We build distribution boards for shops and small offices, and lightning surges on the supply damage our customers' equipment. We need a four-pole Type 2 surge protective device that we can fit as standard.

1. Volume is 50,000 a year. Factory cost should be 12 euros at most.
2. It clips on a 35 x 7.5 mm rail (EN 60715, lips 1 mm thick). A screwdriver frees it with no more than 25 N.
3. It takes at most 72 mm of rail, 105 mm of height including anything that moves, and 70 mm in front of the rail's face. It weighs 400 g at most.
4. The board's cover plate lies 45 mm in front of the rail's face. Its window is 46 mm high, centred on the rail.
5. The supply is 230/400 V behind a fuse of up to 125 A, and the device needs a short-circuit rating of 100 kA. The device must stand 400 V between phase and neutral continuously, and 6 kV impulses between poles.
6. It must survive 15 kA (8/20 µs) from each phase to neutral and 30 kA from neutral to earth. At 5 kA it lets through 1.5 kV at most, phase to neutral.
7. No steady current may flow to earth.
8. L1, L2, L3 and N enter from above, left to right; earth leaves below at the right. Each terminal takes 6 to 25 mm² flexible wire in a ferrule, or 35 mm² rigid, together with a comb pin of 4 x 1.5 mm. The comb has 17.8 mm pitch and lies 8.5 mm in front of the rail's face. Fitters tighten to 2.5 N m and lean on the screwdriver with 80 N.
9. With the cover plate off, a spent pole is renewed by hand without touching the wiring. It needs 15 to 60 N to remove, and the wrong kind must not fit.
10. A worn-out phase must disconnect itself before it becomes a fire risk, and show this without a supply.
11. Use is indoors, -5 to 60 °C and damp. It must be finger-safe (IP20), V-0 and fit for IEC 61643-11.

---

**What goes to earth, and what does not**

The device sits across the supply, so it carries no load current. Its metal is sized by short pulses, its housing by insulation and hands.

Four varistors to earth would be the simplest circuit, but varistors leak, and need 7 forbids that. I put a varistor from each phase to neutral and one gas discharge tube from neutral to earth. The tube is open until it strikes. A bought 25 x 25 x 4.7 mm varistor rated 440 V AC covers the 400 V case and carries 20 kA. The tube, 12 x 17 mm, carries 40 kA. I size the phase metalwork for 20 kA too, about 5,000 A²s.

Four single devices side by side would need wiring to join their neutrals, which costs parts and fitting time. I choose one base with four plug-in cartridges at 17.8 mm pitch, 71.2 mm in all. The three phase cartridges are identical, so their tools serve 150,000 a year.

**A base that is a U seen from the side**

The terminals stand above and below, the cartridges between them. Solid terminal blocks, each about 71 x 20 x 49 mm, would weigh 2 x 70 cm³ x 1.36 = 190 g, nearly half the allowance. So the base is hollow and open to the rear, with walls between the poles that taper from 2.1 to 1.3 mm, and a back plate closes it. Both are injection moulded in PA6-GF30 V0 with 0.55° draft; slides form the wire mouths.

On the rail, fixed hooks take the upper lip, and a sliding latch of PA6 V0 the lower. Acetal would slide more freely, but it has no V-0 rating. Moulded spring legs would relax under constant load, so two stainless coils drive the latch. With 0.5 mm wire, 3.6 mm outside diameter and 14 working turns, each gives about 1.3 N/mm. Compressed 4.5 mm on the rail, the pair press with 12 N; drawn 7 mm, with 18 N. The latch's 15° wedge takes up the play behind the lip.

**Two conductors under one screw**

A round wire and a flat pin in one mouth loosen each other. I give each terminal two mouths with a fixed copper tongue between them. An M5 screw drives a pressure plate that clamps the wire on the tongue. Its reaction then draws a steel cage forward, which clamps the pin from behind.

A 35 mm² wire of seven strands measures 3 x 2.52 = 7.6 mm. The throat is 7.9 mm square and the clamp opens 8 mm. Behind the tongue there is 3.6 mm for the pin.

At 2.5 N m the screw pulls about 2.5 / (0.2 x 0.005) = 2,500 N. The cage closes that loop in metal, so the plastic need not hold it. A machined block would do the same, but a cage folded from 1.5 mm strip on a multi-slide suits 250,000 a year and the cost aim. The thread runs through both lapped ends and pins them shut.

The screwdriver's 80 N does reach the tongue. Prongs on the back plate support it above and below the cage, 9.3 mm apart. The 7.6 x 1.2 mm tongue then sees 80 x 9.3 / 4 / 1.82 = 102 MPa, which half-hard copper takes.

**Holding a cartridge by its contacts**

Each cartridge has two 7 x 0.8 mm blades, which enter phosphor bronze sockets welded to the copper links. A separate catch would add a part and a movement. Instead, four jaws press with about 30 N each: 120 N times a friction of 0.17 to 0.45 gives 20 to 54 N. Each jaw is slit into two fingers. Half the current in each makes a quarter of the lifting force, so the total halves.

The covers have wings that reach 28.75 mm from the middle, behind a plate window that ends at 23 mm. The plate therefore backs up the friction, at the price that it must come off for a swap. A key 8 mm above the middle on phase cartridges, and 6 mm below it on the neutral one, keeps the kinds apart.

**Letting go of a hot varistor**

In a 17.6 mm cartridge the varistor has to stand on edge, with the disconnector beside it. A copper arm is soldered to a 5 mm pad on the varistor's inner electrode with tin-bismuth, which melts at 138 °C. The other joints use solder that melts at 220 °C, so only this one lets go.

The arm could be its own spring, but copper held bent for years in warmth relaxes. A separate stainless spring pulls with 8.5 N at 9 mm from the pivot. That puts 8.5 x 9 / 24 = 3.2 N on the joint, or 0.16 MPa in shear over 19.6 mm². I load it in shear because peeling would gather the stress at one edge.

When the solder melts, the arm swings 28°. The foot ends 6.3 mm from the pad; the tab that carries the braid comes closest, at about 5 mm. A green plastic lever, staked to the arm, wipes across the pad, covers it and takes its flag out of the window. No supply is needed.

The current has to follow the moving arm. A sliding contact at the pivot would have to pass 20 kA through a loose fit, so I use a bare copper braid of 3 mm², 31 mm free, welded at both ends. A surge warms it by about 3 K. The fuse's let-through, some 140,000 A²s, warms it by about 90 K. Breaking a short circuit is left to that fuse.

The spring has to bend this braid right up to the stop, where it is 3.9 mm shorter. It has the latch springs' wire, diameter and 14 turns, so again about 1.3 N/mm, and measures 12.7 mm inside its loops. Stretched to 18 mm, it would pull with 7 N, but at the stop with only 1.8 N. At 6.4 mm from the pivot that is about 12 N mm, against some 5 N mm that I estimate for the braid, which is thin if the braid is stiff. So I have the coils wound with 1.5 N of initial tension, which adds to both pulls: 8.5 N while the joint holds and 3.3 N, or 21 N mm, at the stop.

**Making and joining**

Links, bar, blades, electrodes, straps and arms come from progressive dies and are tinned. Carriers are glass-filled for stiffness; the covers are unfilled PA6 V0, which gives as they snap on. Covers have 0.25 mm of room in the bay, because polyamide swells in damp. Varistors, tube, solder preforms, braid and the 2.2 x 9.5 mm plate screws are bought.

The order keeps heat away from plastic where it can. The braid is welded to arm and blade in a jig, then the flag lever is staked on. The varistor with its electrodes goes into the carrier, the arm set follows, and the thermal joint is soldered. The spring is fitted when the joint is cold, and the cover snaps on. The base is loaded from behind with links, sockets and clamps. The back plate, already holding its latch, goes on with four screws, and the cartridges plug in last.

**Check against the brief**

1. Cost: not costed; parts and assembly must be priced before release. Identical phase cartridges, folded cages and friction retention serve it.
2. Rail: size still open. The 35.3 mm recess takes a nominal rail, but EN 60715 allows 35 ± 0.3 mm, which leaves nothing for moulding tolerance, so the recess must be widened. Release is 18 N from the springs; friction is to be tested.
3. Space and mass: met. Width is 71.2 mm, height 91.8 mm with the latch drawn, front 59.3 mm, mass about 340 g.
4. Cover plate: met. The nose is 45 mm high and the shoulders stand at 44 mm.
5. Supply: 400 V met by the varistor's 440 V rating. The 6 kV impulse and the 100 kA fault are to be tested; I estimate 8.7 mm of air path between phases.
6. Surges: to be tested. Both currents are within the varistor's and the tube's ratings, but 30 kA may lift the contacts in the neutral cartridge's sockets. That force has to be worked out against the 15 N on each finger; if it wins, these sockets need more fingers. For the 1.5 kV level I expect about 1.4 kV. Varistors usually scatter by 10%, so the order must cap their voltage at 5 kA.
7. Earth current: met, as the tube is open.
8. Terminals: places met, with L1 to N above from left to right and earth below at the right. Comb pin met, in a mouth centred 8.5 mm in front of the rail's face; 80 N met. Rigid 35 mm² wire has 0.3 mm to spare in the throat at its nominal 7.6 mm; wire at the top of its tolerance is to be tested. Ferrules depend on their crimp and are to be tested. 2.5 N m over a comb pin is missed as drawn: the cage's floor bends at about 700 MPa even with rigid corners, and its DC01 breaks at 410 MPa at most. It needs a thicker floor or a stronger, hardened steel; neither is in the model yet. This is the weakest point of the clamp.
9. Renewal: to be tested; calculation gives 20 to 54 N. Keys bar the wrong kind.
10. Disconnection: to be tested. At the stop the spring still pulls with 3.3 N, about 21 N mm, against some 5 N mm that I estimate for the braid. An arm that stalls can start a fire, so each delivery of braid is checked, and braid that takes more than 10 N mm to follow the arm is refused. The spring loads the solder with 0.16 MPa for years, so the joint's creep at 60 °C is to be tested under that load. The gas tube has no indicator.
11. Environment: all the plastics are V-0 grades; their data must show that rating at the thinnest walls, such as the pane's 0.5 mm. The latch's PA6 V0 may slide less freely than acetal and swells in damp, so its release force is to be tested in that state. IP20 is to be tested; I expect only 0.5 mm to spare in the wire mouths. The temperature range, damp and the full standard are also to be tested.

design.py (build123d, millimetres) builds the pieces and their assembly, and ends with product, the parts list, where each made piece names the folder of its shop programs. Its other words: bodies: what moves as one, the first standing still; joins: how the copies of a body hold; joints: a tree, each at 0 in the pose drawn; after: joints that move first; holds_by: the pair that keeps a setting, or hand, or load; stops: copies that meet at the end of a range; couples: gears, screws, belts and cables; followers: pushed along until they touch; springs: their two ends; order: each copy with the way it comes from, and how far; show: about six seconds of the product at work; stands: false if it is held, hung or bolted down; mounted: what a wall, door or bench holds; comes_out: pulls right out; pushed: stays until it is moved on; bends: pressed aside as the other moves; yearly: how many are made in a year; spec: the ratings, loads, sizes and flows of such a product; tools: tool points with their payload; harnesses: wires and cables with their ends, holds and runs, cut to length. Part 1 of 2:

FILE: design.py
"""Type 2 surge protective device, 3+1: a rail base with three varistor cartridges and one gas tube cartridge."""
from math import degrees, radians, tan

from build123d import *

# Housing sizes count from the middle of the rail's face: x along the rail, -y to the front, z up.
DRAFT, PLAY, SLACK, WALL = 0.55, 0.15, 0.25, 1.5
SLOPE = tan(radians(DRAFT))
PITCH = 17.8
WIDTH = 4 * PITCH
POLES = [(i - 1.5) * PITCH for i in range(4)]  # L1, L2, L3, N
PARTITIONS = [-PITCH, 0, PITCH]

# Base
HALF, SHOULDER, BACK = 42.5, -44, 5.5
BAY_FLOOR, PLINTH, WING = -13, -10, 29
BAY = [(SHOULDER, WING), (SHOULDER + 1, WING), (-30, 24.6), (-29, 22), (BAY_FLOOR, 21.8), (BAY_FLOOR, 13.8), (PLINTH, 12.9)]
STEP_Y, STEP_Z, STEP_W, LAND_Z, RIDGE_FRONT, RIDGE_Y, RIDGE_Z = -38, 41.7, 13, 43, -10, -3.3, 43.3
CHANNEL_W, CHANNEL_DEEP, WELL_D = 9.6, 2, 7
WIRE_RAMP, COMB_RAMP, FUNNEL_Z, THROAT, NICKS = -29.5, -4.3, 41.9, 7.9, (-18, -6)
ROOM_Y, ROOM_X, ROOM_Z = -40.8, 33.9, 40.1  # the hollow at its front wall
CROSS_RIBS, CROSS_RIB_L, PARTITION_T, CAGE_RIB_T, SHELF_W = (12.5, 22.5), 65, 2.1, 1.9, 12.4
BOSS_D, BOSS_Y, BOSS_Z, PILOT_D, PILOT_Y, FIXING_D, FIXING_L = 5.2, 1.2, 29.5, 1.65, -9.2, 2.2, 9.5
BOSSES = [(a * PITCH, b * BOSS_Z) for b in (1, -1) for a in (-1, 1)]
BAY_RIB_T, BAY_RIB = 2, [(0, 0, 0), (8, 0.1, 0.1), (13, 1, 2)]  # length, and the lead-in there across and in height
SKIRT_X, SKIRT_Z, SKIRT_T, SKIRT_L, SKIRT_H = 6.85, 17, 1.4, 12, 5.5

# DIN foot for the EN 60715 top-hat rail 35 x 7.5: it lies between the hook and a fixed ledge
RECESS, LIP_SLOT, HOOK_Z, HOOK_W, LEDGE = 35.3, 1.25, 15.1, 14, 1.3
HOOK = [(BACK, RECESS / 2), (BACK, HOOK_Z), (2.2, HOOK_Z), (LIP_SLOT, HOOK_Z + 0.9), (LIP_SLOT, RECESS / 2)]
REAR_TOP = [(RIDGE_Y, RIDGE_Z), (-2, 36.1), (3.3, 36)]
REAR_FOOT = [(0, RECESS / 2), (0, -RECESS / 2), (LEDGE, -RECESS / 2), (LEDGE, -32.3), (BACK, -35), (BACK, -HALF)]
PLATE_T, PLATE_X, PLATE_Z, EDGE_RIB_Y = 2, 34.1, 40.3, -7.5
PLATE_OUTSIDE = REAR_TOP + [(BACK, RECESS / 2 + 0.06)] + REAR_FOOT
PLATE_INSIDE = [(3.7, -HALF), (3.7, -36), (-PLATE_T, -32.4), (-PLATE_T, 19.5), (3.4, 19.6), (1.7, 34.2), (-3.5, 34.3), (-5, RIDGE_Z)]
PLATE_ROOM = [(BACK, -HALF), (-PLATE_T, -HALF), (-PLATE_T, 19.8), (BOSS_Y, 20), (BOSS_Y, 33.8), (-3.7, 34), (-5.2, RIDGE_Z), (BACK, RIDGE_Z)]
LATCH_W, LATCH_Z, LATCH_STROKE, LIP_Y = 69, -20, 3, 1.5
LATCH_LIP = [(0.8, -RECESS / 2), (LIP_Y, -15), (2, -15), (4.9, -18.1), (4.9, LATCH_Z + 0.05)]
STEM_W, STEM_T, STEM_END, NECK_W, TAIL, TAIL_T = 27, 1.8, -37.2, 9, 3, 3.8
GUIDE_L, SPRING_X, SPRING_Y, SPRING_TOP, LATCH_SPRING_L, LATCH_SPRING_FREE = 11.5, 6.6, 1.3, -20.2, 14, 18
GUIDE_X, GUIDE_Y, GUIDE_Z, BED_W = STEM_W / 2 + 0.2, STEM_T + 2 * PLAY, LATCH_Z - LATCH_STROKE - GUIDE_L / 2, STEM_W + 3.4
LEG_W, LEG_L, LEG_GAP, LEG_BARB = 2.5, 12.5, 1.1, 0.8
SPRING_D, SPRING_WIRE = 3.6, 0.5
RAIL_Z = HALF + TAIL

# Two-level terminals: the screw's pressure plate clamps a wire on the tongue, and the cage a second wire or comb behind it
SCREW_Z, SCREW_D, SCREW_PITCH, SCREW_L, HEAD_D, HEAD_H = 34.5, 5, 0.8, 15.3, 8.2, 3
CROSS_L, CROSS_W, CROSS_DEEP, SLOT_DEEP = 5, 1.2, 2.4, 1.5
CROSS_CONE = [(1.5, SCREW_L + HEAD_H), (1.15, SCREW_L + HEAD_H - CROSS_DEEP), (0, SCREW_L + HEAD_H - CROSS_DEEP - 0.4)]
SPIGOT_D, SPIGOT_L, FLARE = 2.4, 1, 0.4
TONGUE_Y, TONGUE_TOP, WIRE_ROOM, COMB_ROOM, COMB_W = -11.5, 40.2, 8, 3.6, 5.5
PRESS_W, PRESS_T, PRESS_TOP, PRESS_HOLE, PRESS_SINK = WIRE_ROOM - 0.2, 1.5, 3, SPIGOT_D + 0.2, 3.6
CAGE_T, CAGE_R, CAGE_H, CAGE_NUT, GRIP_L, GRIP_W, GRIPS = 1.5, 0.8, 9, 3.05, 3.2, 0.8, (-1.8, 1.8)
LINK_W, LINK_T, LINK_R, TAB_W, TAB_L, BED_TOP = 7.6, 1.2, 1.5, 3.6, 2.3, 23.7
SCALLOP_D, SCALLOP_UP = 7, 2.4  # it keeps the tongue's tip from a slanted finger
LINK_PATH = [(-PLATE_T - LINK_T / 2, 11), (-PLATE_T - LINK_T / 2, 26), (TONGUE_Y + LINK_T / 2, 26), (TONGUE_Y + LINK_T / 2, TONGUE_TOP)]
TONGUE_BACK, OPEN_Y = TONGUE_Y + LINK_T, TONGUE_Y - WIRE_ROOM - PRESS_T
WELL_Y, CAGE_Y = OPEN_Y - SCREW_L - HEAD_H, OPEN_Y - 0.45
CAGE_X, CAGE_WINDOW = (WIRE_ROOM + CAGE_T) / 2, TONGUE_BACK + COMB_ROOM - CAGE_Y
CAGE_PATH = [(3.4, -CAGE_T / 2), (-CAGE_X, -CAGE_T / 2), (-CAGE_X, CAGE_WINDOW + CAGE_T / 2),
             (CAGE_X, CAGE_WINDOW + CAGE_T / 2), (CAGE_X, CAGE_T / 2 - CAGE_NUT), (-CAGE_X, CAGE_T / 2 - CAGE_NUT)]
TERMINALS = [Pos(x, 0, 0) for x in POLES] + [Pos(POLES[3], 0, 0) * Rot(0, 180, 0)]  # L1, L2, L3, N, earth
WELLS = [Pos(x, SCREW_Z) for x in POLES] + [Pos(POLES[3], -SCREW_Z) * Rot(0, 0, 180)]  # the same, seen from the front

# Plug contacts
BLADE_Z, BLADE_W, BLADE_TIP, TIP_CHAMFER, COPPER_T, COPPER_R = 17.5, 7, -5, 1, 0.8, 1
BLADE_SHIFT = 0.6  # side room for the scatter of the varistor's thickness
KNEE_Y, LUG_X, LUG_Z, LUG_H = -21, 7.45, 13.4, 4.2
SOCKET_T, SOCKET_R, SOCKET_PRELOAD = 0.6, 1.2, 2.6  # degrees further than it sits: each jaw gives 0.25 and presses with 30 N
SOCKET_JAW = [(-8, 1.4), (-6.3, 0.53), (-SOCKET_T / 2, 3.4)]  # as it sits on the blade
SLIT_W, SLIT_Y = 0.6, -4
KEY_W, KEY_H, KEY_L, PHASE_KEY_Z, NEUTRAL_KEY_Z = 4, 3, 7.5, 8, -6

# Cartridge housing
COVER_W, COVER_T, NOSE_H, NOSE_EDGE, NOSE_CROWN, LABEL_Z = PITCH - 0.2, 1, 45, -58.2, -59.3, -16
WINDOW_W, WINDOW_H, WINDOW_Z = 2.2, 6.5, -11.4
PANE_W, PANE_H, PANE_T, PANE_R, CROWN_R = 8, 10, 0.5, 1, NOSE_H**2 / 8 / (NOSE_EDGE - NOSE_CROWN)
BORE_X, BORE_Z = COVER_W / 2 - COVER_T, 20.45
CARRIER_FRONT, RIM, WEB, BARB_Y, BARB_W, BARB_L, BARB_H = -53.2, 1.3, 1.2, -16, 7, 3, 0.5

# Varistor, thermal disconnector and gas tube
MOV, MOV_T, MOV_Y, MOV_Z, ELECTRODE = 25, 4.7, -39.2, -5.9, 21
MOV_X = -WEB / 2 - COPPER_T - MOV_T
MOV_PEGS = [(MOV_Y + s * 6, MOV_Z + 15) for s in (1, -1)]
LEAD_Y, LEAD_W, LEAD_Z = -22, 6, -10.5
PIVOT_Y, PIVOT_Z, PIVOT_D, HUB_D, HUB_X, TRIP = -20, -2.5, 2.4, 4.8, 7.1, 28
PAD_R, PAD_D, PAD_H, SOLDER_T = 24, 5, 1.1, 0.3
PAD_AT, PAD_X = (PIVOT_Y - PAD_R, PIVOT_Z), PAD_H - WEB / 2
PEG_AT, PEG_D, STAKE_D, STAKE_H = (-14, -1), 1.8, 3, 0.8
LEVER_X, LEVER_T, FLAG_R, FLAG_T, FLAG_X, FLAG_H = PAD_X + SOLDER_T, 1.4, 37, 1, -3.5, WINDOW_H + 2
SHUTTER_TOP, SHUTTER_LOW, JOGGLE_Y = -PAD_D / 2 - 0.4, -15.7, -18.5
ARM_X, ARM_LOW, EYE_D, EAR_D, EAR_Y, EAR_Z, HOOK_HOLE = LEVER_X + LEVER_T, -3.5, 8, 3.6, -9, 1.5, 1.2
POST_D, POST_L, STOP_R, STOP_L = 2.3, 6.6, 31, 5
TRIP_SPRING_L = 18  # inside its hooks: from the top of the ear's hole to the far side of the post
TRIP_SPRING_AT = Vector(ARM_X + COPPER_T / 2, PIVOT_Y + EAR_Y, PIVOT_Z + EAR_Z + HOOK_HOLE / 2)
TUBE_D, TUBE_L, TUBE_Y, TUBE_WEB_X = 12, 17, -31, 4.3
KNEE_PATH = [(BLADE_TIP, BLADE_Z), (KNEE_Y, BLADE_Z), (KNEE_Y, LUG_Z - LUG_H / 2)]
STRAP_PATH = KNEE_PATH[:2] + [(KNEE_Y, (TUBE_L + COPPER_T) / 2), (TUBE_Y - 4.5, (TUBE_L + COPPER_T) / 2)]
LEAD_PATH = [(MOV_X - COPPER_T / 2, LEAD_Z), (MOV_X - COPPER_T / 2, -BLADE_Z), (BLADE_W / 2, -BLADE_Z)]
ARM_PATH = [(ARM_X + COPPER_T / 2, JOGGLE_Y + 2), (ARM_X + COPPER_T / 2, JOGGLE_Y),
            (PAD_X + SOLDER_T + COPPER_T / 2, JOGGLE_Y - 2), (PAD_X + SOLDER_T + COPPER_T / 2, -PAD_R - PAD_D / 2)]
UP = (Align.CENTER, Align.CENTER, Align.MIN)

# Braid: from the upper blade's slanted lug, in a loop behind the pivot, to a tab under the arm
BRAID_MM2, BRAID_D, BRAID_X, LEAKAGE = 3, 2.4, 5.5, 0.001  # leakage in amps; a 20 kA surge warms it by 3 K
BRAID_L, BRAID_WAY = 31, [(6.5, 4), (5, -4), (-2, -9)]  # free between its compacted ends; its way counts from the pivot
SLANT_Z, SLANT, SLANT_L = 13, 30, LUG_H + 1
WELD_Y, WELD_Z, WELD_L, WELD_W, WELD_R = -9, -9, 5, 4, 1.2  # the land on the arm's tab
BARRIER_Y, BARRIER_Z = -29, -15
LUG_END = Pos(KNEE_Y, SLANT_Z) * Rot(0, 0, SLANT - 90) * Pos(SLANT_L, 0)  # seen from the side, with x along the braid
BLADE_PATH = KNEE_PATH[:2] + [(KNEE_Y, SLANT_Z), LUG_END.position]


def side(x):
    """Sketch plane (y, z); it extrudes to the right."""
    return Plane.YZ.offset(x)


def front(y):
    """Sketch plane (x, z); it extrudes to the front."""
    return Plane.XZ.offset(-y)


def both_halves(points, less=0):
    """An upper half outline, lowered by less, and its mirror image."""
    return [(y, z - less) for y, z in points] + [(y, less - z) for y, z in reversed(points)]


def outline(points):
    """The face inside the points, looking up."""
    face = Face(Wire.make_polygon(points))
    return face if face.normal_at().Z > 0 else -face


def drafted(sketch, amount, mode=Mode.ADD, taper=DRAFT):
    """Extrudes a sketch with draft in the part that is being built."""
    prisms = []
    for face in sketch.faces():
        root = Plane(face.center(), z_dir=face.normal_at() * amount)
        with BuildPart() as p:
            extrude(face, amount)
            if taper:
                draft(p.faces().filter_by(root, reverse=True), root, taper)
        prisms.append(p.part)
    add(prisms, mode=mode)


def blocks(plane, places, w, h, amount, mode=Mode.ADD, taper=DRAFT):
    """Drafted rectangular ribs or pockets in the part that is being built."""
    with BuildSketch(plane) as s:
        with Locations(*places):
            Rectangle(w, h)
    drafted(s.sketch, amount, mode, taper)


def pins(plane, places, d, amount, mode=Mode.ADD, taper=0):
    """Round pins or holes in the part that is being built."""
    with BuildSketch(plane) as s:
        with Locations(*places):
            Circle(d / 2)
    drafted(s.sketch, amount, mode, taper)


def staked_pegs(plane, places, way):
    """Pegs through a copper piece, with their hot-staked heads, in the part that is being built."""
    pins(plane, places, PEG_D, way * COPPER_T)
    pins(plane.offset(way * COPPER_T), places, STAKE_D, way * STAKE_H)


def at_wells(*points):
    """Each point and its mirror image, about each terminal's screw."""
    return [well * Pos(s * x, z) for well in WELLS for x, z in points for s in (1, -1)]


def bent(path, t, r):
    """Section of a strip of thickness t along a centre line, with inside radius r."""
    with BuildSketch() as s:
        with BuildLine():
            FilletPolyline(*path, radius=r + t / 2)
        trace(line_width=t)
    return s.sketch


def link_foot():
    """The part of a link that lies on the back plate."""
    with BuildSketch() as s:
        with Locations((0, LINK_PATH[0][1])):
            Rectangle(TAB_W, TAB_L, align=UP[1:])
        with Locations((0, LINK_PATH[0][1] + TAB_L)):
            Rectangle(LINK_W, BED_TOP - LINK_PATH[0][1] - TAB_L, align=UP[1:])
    return s.sketch


def bar_foot():
    """The neutral bar's run: along the three varistor returns, then up to the N pole."""
    with BuildSketch() as s:
        with Locations((POLES[1], -BLADE_Z)):
            Rectangle(2 * PITCH + LINK_W, LINK_W)
        with Locations((POLES[2], -BLADE_Z / 2)):
            Rectangle(LINK_W, BLADE_Z)
        with Locations((PITCH, 0)):
            Rectangle(PITCH + LINK_W, LINK_W)
        with Locations((POLES[3], 0)):
            Rectangle(LINK_W, BED_TOP, align=UP[1:])
        fillet(s.vertices().filter_by_position(Axis.Y, -HALF, LINK_W), 1)
    return s.sketch


def base_room():
    """The inside of the base's four outer walls"""
    with BuildPart() as p:
        depth = BACK - ROOM_Y
        blocks(front(BACK), [(0, 0)], 2 * (ROOM_X + depth * SLOPE), 2 * (ROOM_Z + depth * SLOPE), depth)
    return p.part


def base_hollow():
    """The room inside the base, open to the rear"""
    with BuildPart() as p:
        add(base_room())
        with BuildSketch(Plane.YZ):
            add(outline(both_halves(BAY)))
            offset(amount=WALL, kind=Kind.INTERSECTION)
        extrude(amount=WIDTH, both=True, mode=Mode.SUBTRACT)
        # walls between the poles and their screw bosses reach the back plate
        blocks(front(ROOM_Y), [(x, 0) for x in PARTITIONS], PARTITION_T, 2 * HALF, ROOM_Y - BOSS_Y, Mode.SUBTRACT)
        pins(front(ROOM_Y), BOSSES, BOSS_D, ROOM_Y - BOSS_Y, Mode.SUBTRACT, DRAFT)
        with BuildPart():
            extrude(Plane.YZ * outline(PLATE_ROOM), WIDTH, both=True)
            add(base_room(), mode=Mode.INTERSECT)
        pins(front(PILOT_Y), BOSSES, PILOT_D, PILOT_Y - BACK, taper=-DRAFT)
        # ribs that hold the links down on the back plate
        blocks(front(BAY_FLOOR + 1), [(0, s * z) for z in CROSS_RIBS for s in (1, -1)], CROSS_RIB_L, WALL, BAY_FLOOR + 1 + PLATE_T, Mode.SUBTRACT)
        # pads that stop an opened screw beyond a finger's reach
        blocks(front(ROOM_Y), WELLS, WELL_D + 2, 2 * WELL_D, ROOM_Y - WELL_Y, Mode.SUBTRACT, 0)
        # ribs beside, under and over each cage; the tongue stands against the ends of the lower ones
        rib_z = (CAGE_H + CAGE_RIB_T + 0.1) / 2
        for place, w in (((PITCH / 2, 0), PITCH - WIRE_ROOM - 2 * CAGE_T - 0.1), ((PITCH / 2, -rib_z), SHELF_W), ((CAGE_X + 0.2, rib_z), CAGE_RIB_T)):
            blocks(front(ROOM_Y), at_wells(place), w, CAGE_RIB_T, ROOM_Y - TONGUE_Y, Mode.SUBTRACT)
        # beds of the links and the neutral bar
        with BuildSketch(front(-PLATE_T)):
            add(bar_foot())
            with Locations(*[Pos(x, 0) for x in POLES[:3]], Pos(POLES[3], 0) * Rot(0, 0, 180)):
                add(link_foot())
            offset(amount=0.1, kind=Kind.INTERSECTION)
        extrude(amount=LINK_T)
    return p.part


def wire_mouths():
    """Funnels and finger-proof throats: for 35 mm2 (IEC 60999) in front of the tongue, for a pin comb (17.8 pitch) behind it."""
    wire, comb, floor = TONGUE_Y - THROAT, TONGUE_BACK + COMB_ROOM, Plane.XY.offset(ROOM_Z)
    with BuildPart() as p:
        with BuildSketch(Plane.XY.offset(HALF), mode=Mode.PRIVATE) as rim:
            with Locations((0, TONGUE_Y)):
                SlotOverall(2 * (TONGUE_Y - WIRE_RAMP), CHANNEL_W - 0.2, rotation=90)
        drafted(rim.sketch, FUNNEL_Z - HALF, taper=45)
        with BuildSketch(Plane.YZ):
            add(outline([(TONGUE_Y, HALF), (TONGUE_Y, FUNNEL_Z), (wire, FUNNEL_Z), (WIRE_RAMP - 5, HALF)]))
        extrude(amount=CHANNEL_W, both=True, mode=Mode.INTERSECT)
        blocks(floor, [(0, wire + THROAT / 2)], THROAT, THROAT, HALF - ROOM_Z, taper=0)
        with BuildPart():
            with BuildSketch(Plane.YZ):
                add(outline([(TONGUE_BACK, RIDGE_Z), (TONGUE_BACK, ROOM_Z), (comb, ROOM_Z), (comb, FUNNEL_Z), (COMB_RAMP, RIDGE_Z)]))
            extrude(amount=CHANNEL_W, both=True)
            blocks(floor, [(0, TONGUE_Y)], COMB_W - 0.3, HALF, RIDGE_Z - ROOM_Z, Mode.INTERSECT, -30)
    return p.part


def bay_guides():
    """Two ribs above and two below a cartridge; their pointed fronts centre it"""
    (y, z), x = BAY[3], BORE_X - PLAY
    with BuildPart() as p:
        for length, across, up in BAY_RIB:
            inner, low = x - BAY_RIB_T + length * SLOPE, z + 0.05 + up
            with BuildSketch(front(y - length)):
                add(outline([(inner, low), (x - across, low), (x - across, WING), (inner, WING)]))
        loft(ruled=True)
        mirror(about=Plane.YZ)
        mirror(about=Plane.XY)
    return p.part


def make_base():
    with BuildPart() as p:
        with BuildSketch(Plane.YZ) as s:
            top = [(SHOULDER, LAND_Z), (STEP_Y - 1, LAND_Z), (STEP_Y, HALF), (RIDGE_FRONT, HALF), (RIDGE_FRONT + 0.3, RIDGE_Z)]
            add(outline(top + REAR_TOP + HOOK + REAR_FOOT + [(SHOULDER, -HALF)] + both_halves(BAY)[::-1]))
            fillet(s.vertices().group_by(Axis.X)[0].sort_by(Axis.Y)[0], 2.5)
            fillet(s.vertices().group_by(Axis.X)[0].sort_by(Axis.Y)[-1], 1.2)
        extrude(amount=WIDTH / 2, both=True)
        # channels between the raised lands, and the screw wells
        blocks(front(SHOULDER), [(x, SCREW_Z) for x in POLES], CHANNEL_W, 20, -CHANNEL_DEEP, Mode.SUBTRACT, 0)
        blocks(Plane.XY.offset(STEP_Z), [(x, (SHOULDER + STEP_Y) / 2) for x in POLES], CHANNEL_W, STEP_Y - SHOULDER, 2, Mode.SUBTRACT, 0)
        blocks(Plane.XY.offset(STEP_Z), [(x, STEP_Y - 2) for x in POLES], STEP_W, 4, 2, Mode.SUBTRACT, 0)
        pins(front(WELL_Y), WELLS, WELL_D, WELL_Y - SHOULDER, Mode.SUBTRACT)
        with Locations(*TERMINALS[:4]):
            add(bay_guides())
        # skirts reach into the outer cartridges, between their blades and the flanks
        blocks(front(PLINTH), [(a * (POLES[3] + SKIRT_X), b * SKIRT_Z) for a in (1, -1) for b in (1, -1)], SKIRT_T, SKIRT_L, SKIRT_H, taper=2)
        add(base_hollow(), mode=Mode.SUBTRACT)
        with Locations(*TERMINALS):
            add(wire_mouths(), mode=Mode.SUBTRACT)
        # funnelled slots for the blades and the coding keys
        blocks(front(BAY_FLOOR + WALL), [(x, s * BLADE_Z) for x in POLES for s in (1, -1)], BLADE_W + 2 * BLADE_SHIFT, 1.4, WALL, Mode.SUBTRACT, -28)
        blocks(front(PLINTH + WALL), list(zip(POLES, [PHASE_KEY_Z] * 3 + [NEUTRAL_KEY_Z])), KEY_W + 0.5, KEY_H + 0.5, WALL, Mode.SUBTRACT, -20)
        # the latch's notch, and a groove that leads the screwdriver to its eye
        blocks(front(BACK), [(0, -HALF)], NECK_W + 0.6, 6, BACK, Mode.SUBTRACT)
        extrude(Plane.YZ * outline([(0, -HALF), (0, 1 - HALF), (-20, -HALF)]), NECK_W / 2 - 1, both=True, mode=Mode.SUBTRACT)
        # two nicks in each lower edge
        blocks(Plane.XY.offset(-HALF), [(s * WIDTH / 2, y) for s in (1, -1) for y in NICKS], 6, 2, 0.8, Mode.SUBTRACT, 0)
    return p.part


def plate_envelope():
    """The back plate's drafted edge."""
    with BuildPart() as p:
        blocks(front(TONGUE_BACK), [(0, 0)], 2 * PLATE_X, 2 * PLATE_Z, TONGUE_BACK - BACK)
    return p.part


def make_back_plate():
    with BuildPart() as p:
        extrude(Plane.YZ * outline(PLATE_OUTSIDE + PLATE_INSIDE), WIDTH / 2, both=True)
        # creepage ribs along both edges, ribs that meet the partitions, pads for the upper screws
        blocks(front(BACK), [(s * PLATE_X, 0) for s in (1, -1)], 2.8, 2 * HALF, BACK - EDGE_RIB_Y)
        blocks(front(BACK), [(x, 27) for x in PARTITIONS], 1.2, 16, BACK - BOSS_Y)
        pins(front(BACK), BOSSES[:2], 7.5, BACK - BOSS_Y)
        # two webs stop each cage; their prongs pass over and under it and back the tongue against the screwdriver
        x, z, cage_back = (COMB_W + WALL) / 2, (CAGE_H + WALL) / 2 + PLAY, TONGUE_BACK + COMB_ROOM + CAGE_T
        blocks(front(cage_back), at_wells((x, 0)), WALL, 2 * z + WALL, cage_back - BACK, taper=-DRAFT)
        blocks(front(cage_back), at_wells((x, z), (x, -z)), WALL, WALL, cage_back - TONGUE_BACK)
        # the latch's bed, sunk into the foot
        blocks(front(-PLATE_T), [(0, -HALF)], BED_W + 3.4, 30, -BACK - PLATE_T, taper=-DRAFT)
        blocks(front(BACK), [(0, -HALF)], BED_W, 60, BACK, Mode.SUBTRACT)
        extrude(Plane.YZ * outline(PLATE_OUTSIDE + [(SHOULDER, -HALF), (SHOULDER, RIDGE_Z)]), WIDTH, both=True, mode=Mode.INTERSECT)
        # fixed rail hooks
        hook = outline(HOOK[1:4] + [(LIP_SLOT, RECESS / 2 + 1), (BACK - 0.3, RECESS / 2 + 1)])
        for s in (1, -1):
            drafted(side(s * (PLATE_X - HOOK_W)) * hook, s * HOOK_W)
        add(plate_envelope(), mode=Mode.INTERSECT)
        # screw holes, the upper ones counterbored
        pins(front(BACK), BOSSES, FIXING_D + 0.3, BACK + PLATE_T, Mode.SUBTRACT)
        pins(front(BOSS_Y + PLATE_T), BOSSES[:2], 4.8, -BACK, Mode.SUBTRACT)
        # latch guides with a window under each lip, and the springs' posts and troughs
        blocks(front(0), [(s * (GUIDE_X + 0.9), GUIDE_Z) for s in (1, -1)], 1.8, GUIDE_L, -GUIDE_Y, taper=0)
        blocks(front(GUIDE_Y), [(s * GUIDE_X, GUIDE_Z) for s in (1, -1)], 3.6, GUIDE_L, -WALL)
        blocks(front(-PLATE_T), [(s * (GUIDE_X - 1), GUIDE_Z) for s in (1, -1)], 2, GUIDE_L, -PLATE_T, Mode.SUBTRACT, 0)
        seat = SPRING_TOP - LATCH_SPRING_L
        blocks(front(0), [(s * SPRING_X, seat - 1) for s in (1, -1)], SPRING_D - 0.2, 2, -3, taper=0)
        blocks(front(0), [(s * SPRING_X, seat + LATCH_SPRING_FREE / 2 + SLACK) for s in (1, -1)], 2.6, LATCH_SPRING_FREE + 2 * SLACK, 0.6, Mode.SUBTRACT, 0)
    return p.part


def spring_tunnels():
    """The latch's two spring rooms, open below for the back plate's posts"""
    with BuildPart() as p:
        blocks(front(PLAY), [(s * SPRING_X, SPRING_TOP - 9) for s in (1, -1)], SPRING_D + 0.4, 18.06, -SPRING_Y - SPRING_D / 2)
    return p.part


def make_rail_latch():
    with BuildPart() as p:
        # catch bar: the rail pushes it down by its ramp; then its 15 degree wedge grips the rail's lip, 0.5 short of the stop
        with BuildSketch(Plane.YZ):
            add(outline([(PLAY, LATCH_Z), (PLAY, -RECESS / 2)] + LATCH_LIP))
        extrude(amount=WIDTH / 2, both=True)
        blocks(front(PLAY), [(0, 0)], LATCH_W, 2 * HALF, -BACK, Mode.INTERSECT)
        # its ends pass over the ledge
        blocks(front(LIP_Y), [(s * (STEM_W + WIDTH) / 2, 0) for s in (1, -1)], WIDTH, 2 * HALF, LIP_Y, Mode.SUBTRACT, 0)
        # stem with two sprung legs, whose barbs catch under the guides
        catch = GUIDE_Z - GUIDE_L / 2
        with BuildSketch(front(PLAY)):
            with Locations((0, STEM_END)):
                Rectangle(STEM_W, LATCH_Z + 1 - STEM_END, align=UP[1:])
            with Locations((0, -RAIL_Z)):
                Rectangle(NECK_W, STEM_END + RAIL_Z, align=UP[1:])
            for s in (1, -1):
                edge, tip = s * STEM_W / 2, s * (STEM_W / 2 + LEG_BARB)
                add(outline([(edge, catch), (tip, catch), (tip, catch - 0.6), (edge, STEM_END)]))
                with Locations((edge - s * (LEG_W + LEG_GAP / 2), STEM_END)):
                    SlotOverall(2 * LEG_L, LEG_GAP, rotation=90, mode=Mode.SUBTRACT)
        extrude(amount=-STEM_T)
        # tail with the screwdriver's eye, and the springs' hoods
        blocks(front(PLAY + STEM_T), [(0, -HALF - TAIL / 2)], NECK_W, TAIL, STEM_T - TAIL_T)
        blocks(front(PLAY + TAIL_T), [(0, -HALF - 0.2)], 6, 2.4, TAIL_T, Mode.SUBTRACT)
        blocks(front(PLAY + STEM_T), [(s * SPRING_X, (STEM_END + LATCH_Z + 0.5) / 2) for s in (1, -1)], SPRING_D + 2.8, LATCH_Z + 0.5 - STEM_END, -2.7)
        add(spring_tunnels(), mode=Mode.SUBTRACT)
    return p.part


def make_plate_screw():  # bought: a thread-forming pan head screw
    with BuildPart() as p:
        with BuildSketch(Plane.XZ):
            add(outline([(0, -FIXING_L), (0.2, -FIXING_L), (FIXING_D / 2, 1.8 - FIXING_L), (FIXING_D / 2, 0), (2.1, 0), (2.1, 1.1), (1.4, 1.8), (0, 1.8)]))
        revolve(axis=Axis.Z)
    return p.part


def coil(length):
    with BuildPart() as p:
        Cylinder(SPRING_D / 2, length, align=UP)
        Cylinder(SPRING_D / 2 - SPRING_WIRE, length, align=UP, mode=Mode.SUBTRACT)
    return p.part


def make_latch_spring():
    return coil(LATCH_SPRING_L)


def make_trip_spring():  # wound with 1.5 N of initial tension; its loops, undrawn, hook in the arm's ear and round the carrier's post
    return coil(TRIP_SPRING_L)


def make_terminal_screw():
    """M5, for a flat blade or a size 2 cross bit (ISO 4757). Its spigot is flared loosely in the pressure plate."""
    r, head, top, spigot = SCREW_D / 2, HEAD_D / 2, SCREW_L + HEAD_H, SPIGOT_D / 2
    with BuildPart() as p:
        with BuildSketch(Plane.XZ):
            add(outline([(0, -SPIGOT_L - FLARE), (spigot + FLARE, -SPIGOT_L - FLARE), (spigot, -SPIGOT_L), (spigot, 0), (r - 0.4, 0), (r, 0.4),
                         (r, SCREW_L), (head, SCREW_L), (head, top - 0.2), (head - 0.2, top)] + CROSS_CONE))
        revolve(axis=Axis.Z)
        for w, h, deep in ((CROSS_L, CROSS_W, CROSS_DEEP), (CROSS_W, CROSS_L, CROSS_DEEP), (2 * HEAD_D, CROSS_W, SLOT_DEEP)):
            blocks(Plane.XY.offset(top), [(0, 0)], w, h, -deep, Mode.SUBTRACT, 0)
    return p.part


def pressure_plate_outline():
    with BuildSketch() as s:
        with Locations((0, -CAGE_H / 2)):
            RectangleRounded(PRESS_W, CAGE_H / 2 + PRESS_TOP, 0.8, align=UP[1:])
    return s.sketch


def make_pressure_plate():  # it fills the cage's width, so it cannot turn and no strand escapes
    with BuildPart() as p:
        extrude(front(0) * pressure_plate_outline(), -PRESS_T)
        with Locations(Plane((0, PRESS_T, 0), z_dir=(0, 1, 0))):
            CounterSinkHole(PRESS_HOLE / 2, PRESS_SINK / 2, counter_sink_angle=90)
    return p.part


def make_terminal_cage():  # folded strip; the thread runs through both lapped ends and pins them together
    with BuildPart() as p:
        extrude(bent(CAGE_PATH, CAGE_T, CAGE_R), CAGE_H / 2, both=True)
        pins(front(0), [(0, 0)], SCREW_D, CAGE_NUT, Mode.SUBTRACT)
        blocks(front(CAGE_WINDOW), [(0, z) for z in GRIPS], GRIP_L, GRIP_W, -0.2, Mode.SUBTRACT, 0)
    return p.part


def make_terminal_link():  # from a socket to a terminal's tongue, for L1 to L3 and earth
    with BuildPart() as p:
        extrude(front(-PLATE_T) * link_foot(), LINK_T)
        extrude(Plane.YZ * bent([(LINK_PATH[0][0], BLADE_Z)] + LINK_PATH[1:], LINK_T, LINK_R), LINK_W / 2, both=True)
        pins(front(TONGUE_BACK), [(0, TONGUE_TOP + SCALLOP_UP)], SCALLOP_D, LINK_T, Mode.SUBTRACT)
    return p.part


def make_neutral_bar():
    with BuildPart() as p:
        extrude(front(-PLATE_T) * bar_foot(), LINK_T)
        extrude(side(POLES[3]) * bent(LINK_PATH, LINK_T, LINK_R), LINK_W / 2, both=True)
        pins(front(TONGUE_BACK), [(POLES[3], TONGUE_TOP + SCALLOP_UP)], SCALLOP_D, LINK_T, Mode.SUBTRACT)
    return p.part


def make_spring_socket():  # each jaw is slit into two fingers, which halves the surge's lifting force
    with BuildPart() as p:
        extrude(Plane.YZ * bent(both_halves(SOCKET_JAW), SOCKET_T, SOCKET_R), LINK_W / 2, both=True)
        blocks(front(SLIT_Y), [(0, 0)], SLIT_W, LINK_W, LINK_W, Mode.SUBTRACT, 0)
    return p.part


def nose_section(inset=0):
    """The crowned nose that stands in the board's 46 window (DIN 43880)."""
    edge = NOSE_H / 2 - (SHOULDER - NOSE_EDGE - inset) * SLOPE
    with BuildSketch() as s:
        with BuildLine():
            arc = ThreePointArc((NOSE_EDGE + inset, edge), (NOSE_CROWN + inset, 0), (NOSE_EDGE + inset, -edge))
            Polyline(arc @ 1, (SHOULDER, -NOSE_H / 2), (SHOULDER, NOSE_H / 2), arc @ 0)
        make_face()
    return s.sketch


def cover_hollow():
    """The room inside a cover, with two ribs that stop the carrier"""
    with BuildPart() as p:
        with BuildSketch(Plane.YZ):
            add(nose_section(WALL))
            with Locations(((SHOULDER + PLINTH) / 2, 0)):
                Rectangle(PLINTH - SHOULDER, NOSE_H)
        extrude(amount=COVER_W, both=True)
        blocks(front(PLINTH), [(0, 0)], 2 * BORE_X, 2 * BORE_Z, PLINTH - NOSE_CROWN, Mode.INTERSECT)
        blocks(front(NOSE_EDGE), [(0, 19), (0, -19)], 1.1, 4, NOSE_EDGE - CARRIER_FRONT, Mode.SUBTRACT)
    return p.part


def skirt_rooms():
    """Notches in a cartridge's rear corners: they take the base's skirts and vent it to the rear"""
    with BuildPart() as p:
        blocks(front(PLINTH), [(a * SKIRT_X, b * SKIRT_Z) for a in (1, -1) for b in (1, -1)], 2 * (BORE_X - SKIRT_X), SKIRT_L + 1, SKIRT_H + 0.3)
    return p.part


def make_neutral_cover():
    with BuildPart() as p:
        with BuildSketch(Plane.YZ) as s:
            add(nose_section())
            with Locations((NOSE_EDGE, LABEL_Z - 5)):  # the type label's strip lies a little back
                Rectangle(6, 10, mode=Mode.SUBTRACT)
            add(nose_section(0.25))
            corners = s.vertices().filter_by_position(Axis.X, NOSE_CROWN, NOSE_EDGE + 1).sort_by(Axis.Y)
            fillet([corners[0], corners[-1]], 0.8)
            add(outline(both_halves(BAY, SLACK)))  # room for the polyamide to swell
        extrude(amount=COVER_W / 2, both=True)
        # the wings are cored from behind; their cheeks run on the base's guide ribs
        y, z = BAY[3]
        blocks(front(y), [(0, s * (z - SLACK + 5)) for s in (1, -1)], 2 * BORE_X, 10, y - SHOULDER - WALL, Mode.SUBTRACT)
        add([cover_hollow(), skirt_rooms()], mode=Mode.SUBTRACT)
        blocks(Plane.XY.offset(-WING), [(0, BARB_Y - BARB_L / 2)], BARB_W + 2 * SLACK, BARB_L + 2 * SLACK, 2 * WING, Mode.SUBTRACT, 0)  # snap windows
    return p.part


def make_phase_cover():
    with BuildPart() as p:
        add(make_neutral_cover())
        blocks(front(NOSE_CROWN), [(0, WINDOW_Z)], WINDOW_W, WINDOW_H, -3, Mode.SUBTRACT)  # status window
    return p.part


def make_window_pane():  # clear film that shuts the status window from inside
    with BuildPart() as p:
        with BuildSketch(front(0)):
            RectangleRounded(PANE_W, PANE_H, PANE_R)
        extrude(amount=-PANE_T)
    return p.part


def carrier_outline(inset=0):
    rear = BORE_Z - 0.1 - (PLINTH - BAY_FLOOR) * SLOPE
    rims = [(CARRIER_FRONT, rear + PLAY - (BAY_FLOOR - CARRIER_FRONT) * SLOPE), (BAY_FLOOR, rear + PLAY)]
    with BuildSketch() as s:
        add(outline(both_halves(rims + BAY[-2:], PLAY)))
        if inset:
            offset(amount=-inset, kind=Kind.INTERSECTION)
    return s.sketch


def blade_slot(z, way, room=0.1):
    """A blade's slot in the carrier's rear wall, open to the side way."""
    with BuildPart() as p:
        blocks(side(way * BORE_X), [(BAY_FLOOR - 0.7, z)], 2.4, COPPER_T + 0.4, -way * (BORE_X + BLADE_W / 2 + room))
    return p.part


def carrier_frame(web_x, key_z):
    """A web with a rim all round, two barbs for the cover and the coding key."""
    with BuildPart() as p:
        for s in (1, -1):
            drafted(Plane.YZ * carrier_outline(), s * BORE_X)
        for s in (1, -1):
            drafted(side(s * BORE_X) * carrier_outline(RIM), web_x + s * (WEB / 2 - BORE_X), Mode.SUBTRACT)
        blocks(front(PLINTH), [(0, 0)], 2 * BORE_X - 0.2, 2 * WING, PLINTH - NOSE_CROWN, Mode.INTERSECT)
        add(skirt_rooms(), mode=Mode.SUBTRACT)
        barb = [(BARB_Y, BORE_Z - 0.5), (BARB_Y, BORE_Z + BARB_H), (BARB_Y - 0.7, BORE_Z + BARB_H), (BARB_Y - BARB_L, BORE_Z - 0.5)]
        with BuildSketch(Plane.YZ):
            add(outline(barb))
            add(outline([(y, -z) for y, z in barb]))
        extrude(amount=BARB_W / 2, both=True)
        blocks(side(-KEY_W / 2), [(PLINTH + KEY_L / 2 - 0.25, key_z)], KEY_L + 0.5, KEY_H, KEY_W, taper=0)
    return p.part


def make_phase_carrier():
    with BuildPart() as p:
        add(carrier_frame(0, PHASE_KEY_Z))
        # left: the varistor's pegs and rib, the lower blade's slot, the window for the joint pad
        staked_pegs(side(-WEB / 2), MOV_PEGS, -1)
        reach = MOV / 2 + 1.1
        blocks(side(-WEB / 2), [(MOV_Y + reach, MOV_Z + 0.4)], 1.2, 2 * reach + 1, -5)
        add(blade_slot(-BLADE_Z, -1, BLADE_SHIFT), mode=Mode.SUBTRACT)
        lead = LEAD_Y - LEAD_W / 2 - 0.1
        blocks(side(-WEB / 2), [((lead + BAY_FLOOR) / 2, -BLADE_Z)], BAY_FLOOR - lead, COPPER_T + 0.4, WEB, Mode.SUBTRACT, 0)
        pins(side(-WEB / 2), [PAD_AT], PAD_D + 2 * PAD_H + 0.4, WEB, Mode.SUBTRACT)
        # right: the lever's way through the rim, a close slot along the upper blade and its knee, the pivot, the spring's post, the stops
        blocks(side(BORE_X), [(CARRIER_FRONT, -1.7)], 2 * RIM + 1, 30, WEB / 2 - BORE_X, Mode.SUBTRACT)
        add(blade_slot(BLADE_Z, 1), mode=Mode.SUBTRACT)
        knee = BLADE_PATH[:-1] + [(LUG_END * Pos(SLACK, 0)).position]
        extrude(Plane.YZ * bent(knee, COPPER_T + 0.1, COPPER_R - 0.05), WEB / 2, both=True, mode=Mode.SUBTRACT)
        pins(side(WEB / 2), [(PIVOT_Y, PIVOT_Z)], PIVOT_D, POST_L)
        pins(side(WEB / 2), [(PIVOT_Y, PIVOT_Z)], EYE_D, PLAY)
        pins(side(WEB / 2), [(TRIP_SPRING_AT.Y, TRIP_SPRING_AT.Z + TRIP_SPRING_L - POST_D / 2)], POST_D, POST_L)
        stop = Pos(PIVOT_Y, PIVOT_Z) * Rot(0, 0, -TRIP) * Pos(-STOP_R, SHUTTER_TOP + RIM / 2)
        blocks(side(WEB / 2), [stop, (PAD_AT[0], PIVOT_Z + SHUTTER_LOW - RIM / 2)], STOP_L, RIM, 2.9, taper=0)
        # a barrier keeps the bare braid from the lower blade, which is on neutral
        rear = BAY_FLOOR - RIM / 2
        blocks(side(WEB / 2), [((BARRIER_Y + rear) / 2, BARRIER_Z)], rear - BARRIER_Y, WEB, POST_L)
        add(skirt_rooms(), mode=Mode.SUBTRACT)
    return p.part


def make_neutral_carrier():
    with BuildPart() as p:
        add(carrier_frame(TUBE_WEB_X, NEUTRAL_KEY_Z))
        for s in (1, -1):
            add(blade_slot(s * BLADE_Z, -1), mode=Mode.SUBTRACT)
        web = side(TUBE_WEB_X - WEB / 2)
        blocks(web, [(KNEE_Y, LUG_Z), (KNEE_Y, -LUG_Z)], COPPER_T + 0.3, LUG_H + 0.8, WEB, Mode.SUBTRACT, 0)  # the straps' lugs
        blocks(web, [(KNEE_Y + a * (COPPER_T + 0.3 + WEB) / 2, b * LUG_Z) for a in (1, -1) for b in (1, -1)], WEB, LUG_H, -BLADE_W)  # ribs that take the plugging force
        blocks(web, [(TUBE_Y, 0)], 9.8, TUBE_L + 0.8, WEB, Mode.SUBTRACT, 0)  # the tube's cradle
    return p.part


def make_varistor():  # bought: silvered faces, resin round the rim
    with BuildPart() as p:
        with BuildSketch(Plane.YZ):
            RectangleRounded(MOV, MOV, 3)
        extrude(amount=MOV_T)
    return p.part


def make_gas_tube():  # bought: a ceramic sleeve between two electrodes
    with BuildPart() as p:
        Cylinder(TUBE_D / 2, TUBE_L)
        chamfer(p.edges().filter_by(GeomType.CIRCLE), 0.5)
    return p.part


def make_thermal_joint():  # bought: a preform of tin-bismuth solder
    with BuildPart() as p:
        pins(Plane.YZ, [(0, 0)], PAD_D, SOLDER_T)
    return p.part


def blade_electrode_plate():
    with BuildSketch() as s:
        with Locations((MOV_Y, MOV_Z)):
            RectangleRounded(ELECTRODE, ELECTRODE, 2)
        with Locations((MOV_Y, LEAD_Z)):
            Rectangle(LEAD_Y + LEAD_W / 2 - MOV_Y, BLADE_W, align=(Align.MIN, Align.CENTER))
    return s.sketch


def make_blade_electrode():  # the varistor's outer electrode, in one with the lower plug blade
    with BuildPart() as p:
        extrude(side(MOV_X) * blade_electrode_plate(), -COPPER_T)
        extrude(front(LEAD_Y) * bent(LEAD_PATH, COPPER_T, COPPER_R), LEAD_W / 2, both=True)
        with Locations((0, (LEAD_Y + BLADE_TIP) / 2, -BLADE_Z)):
            Box(BLADE_W, BLADE_TIP - LEAD_Y, COPPER_T)
        chamfer(p.edges().filter_by(Axis.Z).group_by(Axis.Y)[-1], TIP_CHAMFER)
    return p.part


def pad_electrode_plate():
    with BuildSketch() as s:
        with Locations((MOV_Y, MOV_Z - ELECTRODE / 2)):
            RectangleRounded(ELECTRODE, ELECTRODE + 7.5, 2, align=UP[1:])
    return s.sketch


def make_pad_electrode():  # the inner electrode; its embossed pad leads the varistor's heat to the joint
    with BuildPart() as p:
        extrude(side(-WEB / 2) * pad_electrode_plate(), -COPPER_T)
        pins(side(-WEB / 2), MOV_PEGS, PEG_D + 0.2, -COPPER_T, Mode.SUBTRACT)
        for x, mode in ((-WEB / 2, Mode.ADD), (-WEB / 2 - COPPER_T, Mode.SUBTRACT)):
            with Locations(side(x) * Pos(*PAD_AT)):
                Cone(PAD_D / 2 + PAD_H, PAD_D / 2, PAD_H, align=UP, mode=mode)
    return p.part


def make_plug_blade():  # the upper blade; its lug points along the braid and stands aside, where both welding electrodes reach it
    with BuildPart() as p:
        extrude(Plane.YZ * bent(BLADE_PATH, COPPER_T, COPPER_R), BLADE_W / 2, both=True)
        blocks(Plane.YZ, [LUG_END * Pos(-LUG_H / 2, 0)], LUG_H, COPPER_T, LUG_X, taper=0)
        chamfer(p.edges().filter_by(Axis.Z).group_by(Axis.Y)[-1], TIP_CHAMFER)
    return p.part


def make_tube_strap():  # from a face of the gas tube to its plug blade
    with BuildPart() as p:
        extrude(Plane.YZ * bent(STRAP_PATH, COPPER_T, COPPER_R), BLADE_W / 2, both=True)
        with Locations((0, KNEE_Y, LUG_Z)):
            Box(2 * LUG_X, COPPER_T, LUG_H)
        chamfer(p.edges().filter_by(Axis.Z).group_by(Axis.Y)[-1], TIP_CHAMFER)
    return p.part


ARM_HOLES = [((0, 0), HUB_D + 0.2), (PEG_AT, PEG_D + 0.2), ((EAR_Y, EAR_Z), HOOK_HOLE)]


def arm_plate():
    end = ARM_PATH[0][1]
    with BuildSketch() as s:
        Circle(EYE_D / 2)
        add(outline([(0, PAD_D / 2), (end, PAD_D / 2), (end, -PAD_D / 2), (end + 1, ARM_LOW), (0, ARM_LOW)]))
        with Locations((EAR_Y, EAR_Z)):
            Circle(EAR_D / 2)
        with Locations((WELD_Y, 0)):  # the braid's tab
            Rectangle(WELD_L, WELD_W / 2 - WELD_Z, align=Align.MAX)
        corners = s.vertices().filter_by_position(Axis.X, WELD_Y - WELD_L - PLAY, WELD_Y + PLAY)
        fillet(corners.sort_by(Axis.Y)[:4], WELD_R)
    return s.sketch


def make_disconnect_arm():  # its joggled foot is lap-soldered on the pad, so that the spring loads the solder in shear
    with BuildPart() as p:
        extrude(side(ARM_X) * arm_plate(), COPPER_T)
        extrude(bent(ARM_PATH, COPPER_T, COPPER_R), PAD_D / 2, both=True)
        for place, d in ARM_HOLES:
            pins(side(ARM_X), [place], d, COPPER_T, Mode.SUBTRACT)
    return p.part


def make_flag_lever():
    """Turns with the arm: its blade cuts the molten solder and covers the pad, and its green flag leaves the window."""
    low, notch = WINDOW_Z - FLAG_H / 2 - PIVOT_Z, JOGGLE_Y + 1
    with BuildPart() as p:
        with BuildSketch(side(LEVER_X)):
            add(outline([(0, 0.5), (notch, 0.5), (notch, SHUTTER_TOP), (-FLAG_R, SHUTTER_TOP), (-FLAG_R, low), (-31, low),
                         (-27, SHUTTER_LOW), (-16, SHUTTER_LOW), (0, ARM_LOW)]))
            Circle(FLAG_R, mode=Mode.INTERSECT)
            Circle(EYE_D / 2)
        extrude(amount=LEVER_T)
        with BuildSketch(side(LEVER_X), mode=Mode.PRIVATE) as flag:
            Circle(FLAG_R)
            Circle(FLAG_R - FLAG_T, mode=Mode.SUBTRACT)
            with Locations((-FLAG_R, WINDOW_Z - PIVOT_Z)):
                Rectangle(10, FLAG_H, mode=Mode.INTERSECT)
        drafted(flag.sketch, FLAG_X - LEVER_X)
        # hub and drive peg
        pins(side(ARM_X), [(0, 0)], HUB_D, HUB_X - ARM_X)
        staked_pegs(side(ARM_X), [PEG_AT], 1)
        pins(side(LEVER_X), [(0, 0)], PIVOT_D + 2 * PLAY, HUB_X, Mode.SUBTRACT)
    return p.part

RAIL = Pos(0, 0, RAIL_Z)
BAYS = [RAIL * Pos(x, 0, 0) for x in POLES]
PHASES, NEUTRAL = BAYS[:3], BAYS[3]
SOCKETS = [bay * Pos(0, -PLATE_T - LINK_T, z) for z in (BLADE_Z, -BLADE_Z) for bay in BAYS]
CAGES = [RAIL * t * Pos(0, CAGE_Y, SCREW_Z) for t in TERMINALS]
SCREW_TIPS = [RAIL * t * Pos(0, OPEN_Y + WIRE_ROOM / 2, SCREW_Z) for t in TERMINALS]
FIXINGS = [RAIL * Pos(x, BOSS_Y + PLATE_T if z > 0 else LEDGE, z) * Rot(-90, 0, 0) for x, z in BOSSES]
PANE = Pos(0, NOSE_CROWN + WALL + CROWN_R, 0) * Rot(degrees(-WINDOW_Z / CROWN_R), 0, 0) * Pos(0, 0.06 - CROWN_R, 0)
LATCH_SEATS = [RAIL * Pos(s * SPRING_X, SPRING_Y, SPRING_TOP - LATCH_SPRING_L) for s in (-1, 1)]
PIVOT = Pos(0, PIVOT_Y, PIVOT_Z)

if __name__ == "__main__":
    screw, cage, link, socket = make_terminal_screw(), make_terminal_cage(), make_terminal_link(), make_spring_socket()
    cover, carrier, varistor, joint = make_phase_cover(), make_phase_carrier(), make_varistor(), make_thermal_joint()
    outer, inner, blade, strap = make_blade_electrode(), make_pad_electrode(), make_plug_blade(), make_tube_strap()
    arm, lever, trip_spring, latch_spring = make_disconnect_arm(), make_flag_lever(), make_trip_spring(), make_latch_spring()
    pressure_plate, plate_screw, pane = make_pressure_plate(), make_plate_screw(), make_window_pane()
    assembly = Compound(children=[
        RAIL * make_base(),  # Base-1
        RAIL * make_back_plate(),  # Back plate-1
        *[place * plate_screw for place in FIXINGS],  # Plate screw
        RAIL * make_rail_latch(),  # Rail latch-1
        *[seat * latch_spring for seat in LATCH_SEATS],  # Latch spring
        *[place * cage for place in CAGES],  # Terminal cage
        *[place * Rot(90, 0, 0) * screw for place in SCREW_TIPS],  # Terminal screw
        *[place * pressure_plate for place in SCREW_TIPS],  # Pressure plate
        *[RAIL * TERMINALS[i] * link for i in (0, 1, 2, 4)],  # Terminal link
        RAIL * make_neutral_bar(),  # Neutral bar-1
        *[place * socket for place in SOCKETS],  # Spring socket
        *[bay * cover for bay in PHASES],  # Phase cover
        *[bay * PANE * pane for bay in PHASES],  # Window pane
        *[bay * carrier for bay in PHASES],  # Phase carrier
        *[bay * Pos(MOV_X, MOV_Y, MOV_Z) * varistor for bay in PHASES],  # Varistor
        *[bay * outer for bay in PHASES],  # Blade electrode
        *[bay * inner for bay in PHASES],  # Pad electrode
        *[bay * Pos(PAD_X, *PAD_AT) * joint for bay in PHASES],  # Thermal joint
        *[bay * blade for bay in PHASES],  # Plug blade
        *[bay * PIVOT * arm for bay in PHASES],  # Disconnect arm
        *[bay * PIVOT * lever for bay in PHASES],  # Flag lever
        *[bay * Pos(TRIP_SPRING_AT) * trip_spring for bay in PHASES],  # Trip spring
        NEUTRAL * make_neutral_cover(),  # Neutral cover-1
        NEUTRAL * make_neutral_carrier(),  # Neutral carrier-1
        NEUTRAL * Pos(0, TUBE_Y, 0) * make_gas_tube(),  # Gas tube-1
        *[NEUTRAL * Rot(0, a, 0) * strap for a in (0, 180)],  # Tube strap
    ])


def made(name, material, finish, **more):
    return {name: {"folder": name.lower().replace(" ", "_"), "material": material, "finish": finish, **more}}


def at(place, *point):
    return list((place * Pos(*point)).position)


def weld(copy, place):
    """A braid's compacted end, lapped on the copy. It stands 1 over the edge at place, along its x, so that no loose strand bends there."""
    return {"on": copy, "by": "weld", "at": at(place), "out": list(place.x_axis.direction)}


def put(way, travel, *copies):
    return {"put": list(copies), "from": way, "travel": travel}


def group(name, first, *steps):
    return {"group": name, "steps": [{"put": [first]}, *steps]}


GREY, TIN, HOUSING, COPPER = "#dcdcda plastic", "tin", "PA6-GF30 V0", "copper ETP"
LEFT, RIGHT, AHEAD, BEHIND, ABOVE, BELOW = [-1, 0, 0], [1, 0, 0], [0, -1, 0], [0, 1, 0], [0, 0, 1], [0, 0, -1]
THREE = list(enumerate(PHASES, 1))
FIVE = list(enumerate(["Terminal link-1", "Terminal link-2", "Terminal link-3", "Neutral bar-1", "Terminal link-4"], 1))
SOCKETS_ON = {1: [1], 2: [2], 3: [3], 4: [4, 5, 6, 7], 5: [8]}
TURNS = WIRE_ROOM / 2 / SCREW_PITCH * 360
LIFT, PULL = COMB_ROOM - 0.3, 42
SHUT = TURNS + LIFT / SCREW_PITCH * 360

product = {
    "name": "Type 2 four-pole surge protective device",
    "yearly": 50000,
    "pieces": {
        **made("Base", HOUSING, GREY),
        **made("Back plate", HOUSING, GREY),
        **made("Rail latch", "PA6 V0", "black plastic"),
        **made("Latch spring", "stainless steel 304", "stainless steel"),
        **made("Terminal cage", "steel DC01", "zinc steel",
               threads=[{"male": False, "d": SCREW_D, "pitch": SCREW_PITCH, "from": [0, 0, 0], "to": [0, -CAGE_NUT, 0]}]),
        **made("Terminal screw", "cold-heading steel C10C", "zinc steel", set=True,
               threads=[{"male": True, "d": SCREW_D, "pitch": SCREW_PITCH, "from": [0, 0, 0], "to": [0, 0, SCREW_L - SCREW_PITCH]}]),
        **made("Pressure plate", "steel C45", "zinc steel"),
        **made("Terminal link", COPPER, TIN),
        **made("Neutral bar", COPPER, TIN),
        **made("Spring socket", "phosphor bronze", TIN, flexible=True),
        **made("Phase cover", "PA6 V0", GREY),
        **made("Window pane", "PC V0", "clear"),
        **made("Phase carrier", HOUSING, GREY, set=True),
        **made("Blade electrode", COPPER, TIN),
        **made("Pad electrode", COPPER, TIN),
        **made("Plug blade", COPPER, TIN),
        **made("Disconnect arm", "copper CuCr1Zr", TIN),
        **made("Flag lever", "PBT-GF30 V0", "#3f8f45 plastic", set=True),
        **made("Trip spring", "stainless steel 304", "stainless steel"),
        **made("Neutral cover", "PA6 V0", GREY),
        **made("Neutral carrier", HOUSING, GREY),
        **made("Tube strap", COPPER, TIN),
        "Plate screw": {"bought": f"TAPPING {FIXING_D}x{FIXING_L}"},
        "Varistor": {"bought": "varistor disc 25 x 25 x 4.7, 440 V AC, 715 V at 1 mA, 20 kA, 0.1 W", "material": "ceramic ZnO varistor", "finish": "blue paint", "grams": 16},
        "Thermal joint": {"bought": "solder preform Bi58Sn42 disc 5 x 0.3, melts at 138 C", "material": "tin", "finish": TIN, "grams": 0.05},
        "Gas tube": {"bought": "gas discharge tube 12 x 17, N-PE, 800 V, 40 kA, nickel-plated copper electrodes", "finish": "white ceramic", "grams": 8},
    },
    "bodies": {
        "base": ["Base-1"],
        "latch": ["Rail latch-1"],
        **{f"cage {i}": [f"Terminal cage-{i}"] for i, _ in FIVE},
        **{f"screw {i}": [f"Terminal screw-{i}"] for i, _ in FIVE},
        **{f"plate {i}": [f"Pressure plate-{i}"] for i, _ in FIVE},
        **{f"cartridge {i}": [f"{name}-{i}" for name in ("Phase cover", "Window pane", "Phase carrier", "Varistor", "Blade electrode", "Pad electrode", "Thermal joint", "Plug blade", "Trip spring")] for i, _ in THREE},
        "cartridge 4": ["Neutral cover-1", "Neutral carrier-1", "Gas tube-1", "Tube strap-1", "Tube strap-2"],
        **{f"arm {i}": [f"Disconnect arm-{i}", f"Flag lever-{i}"] for i, _ in THREE},
    },
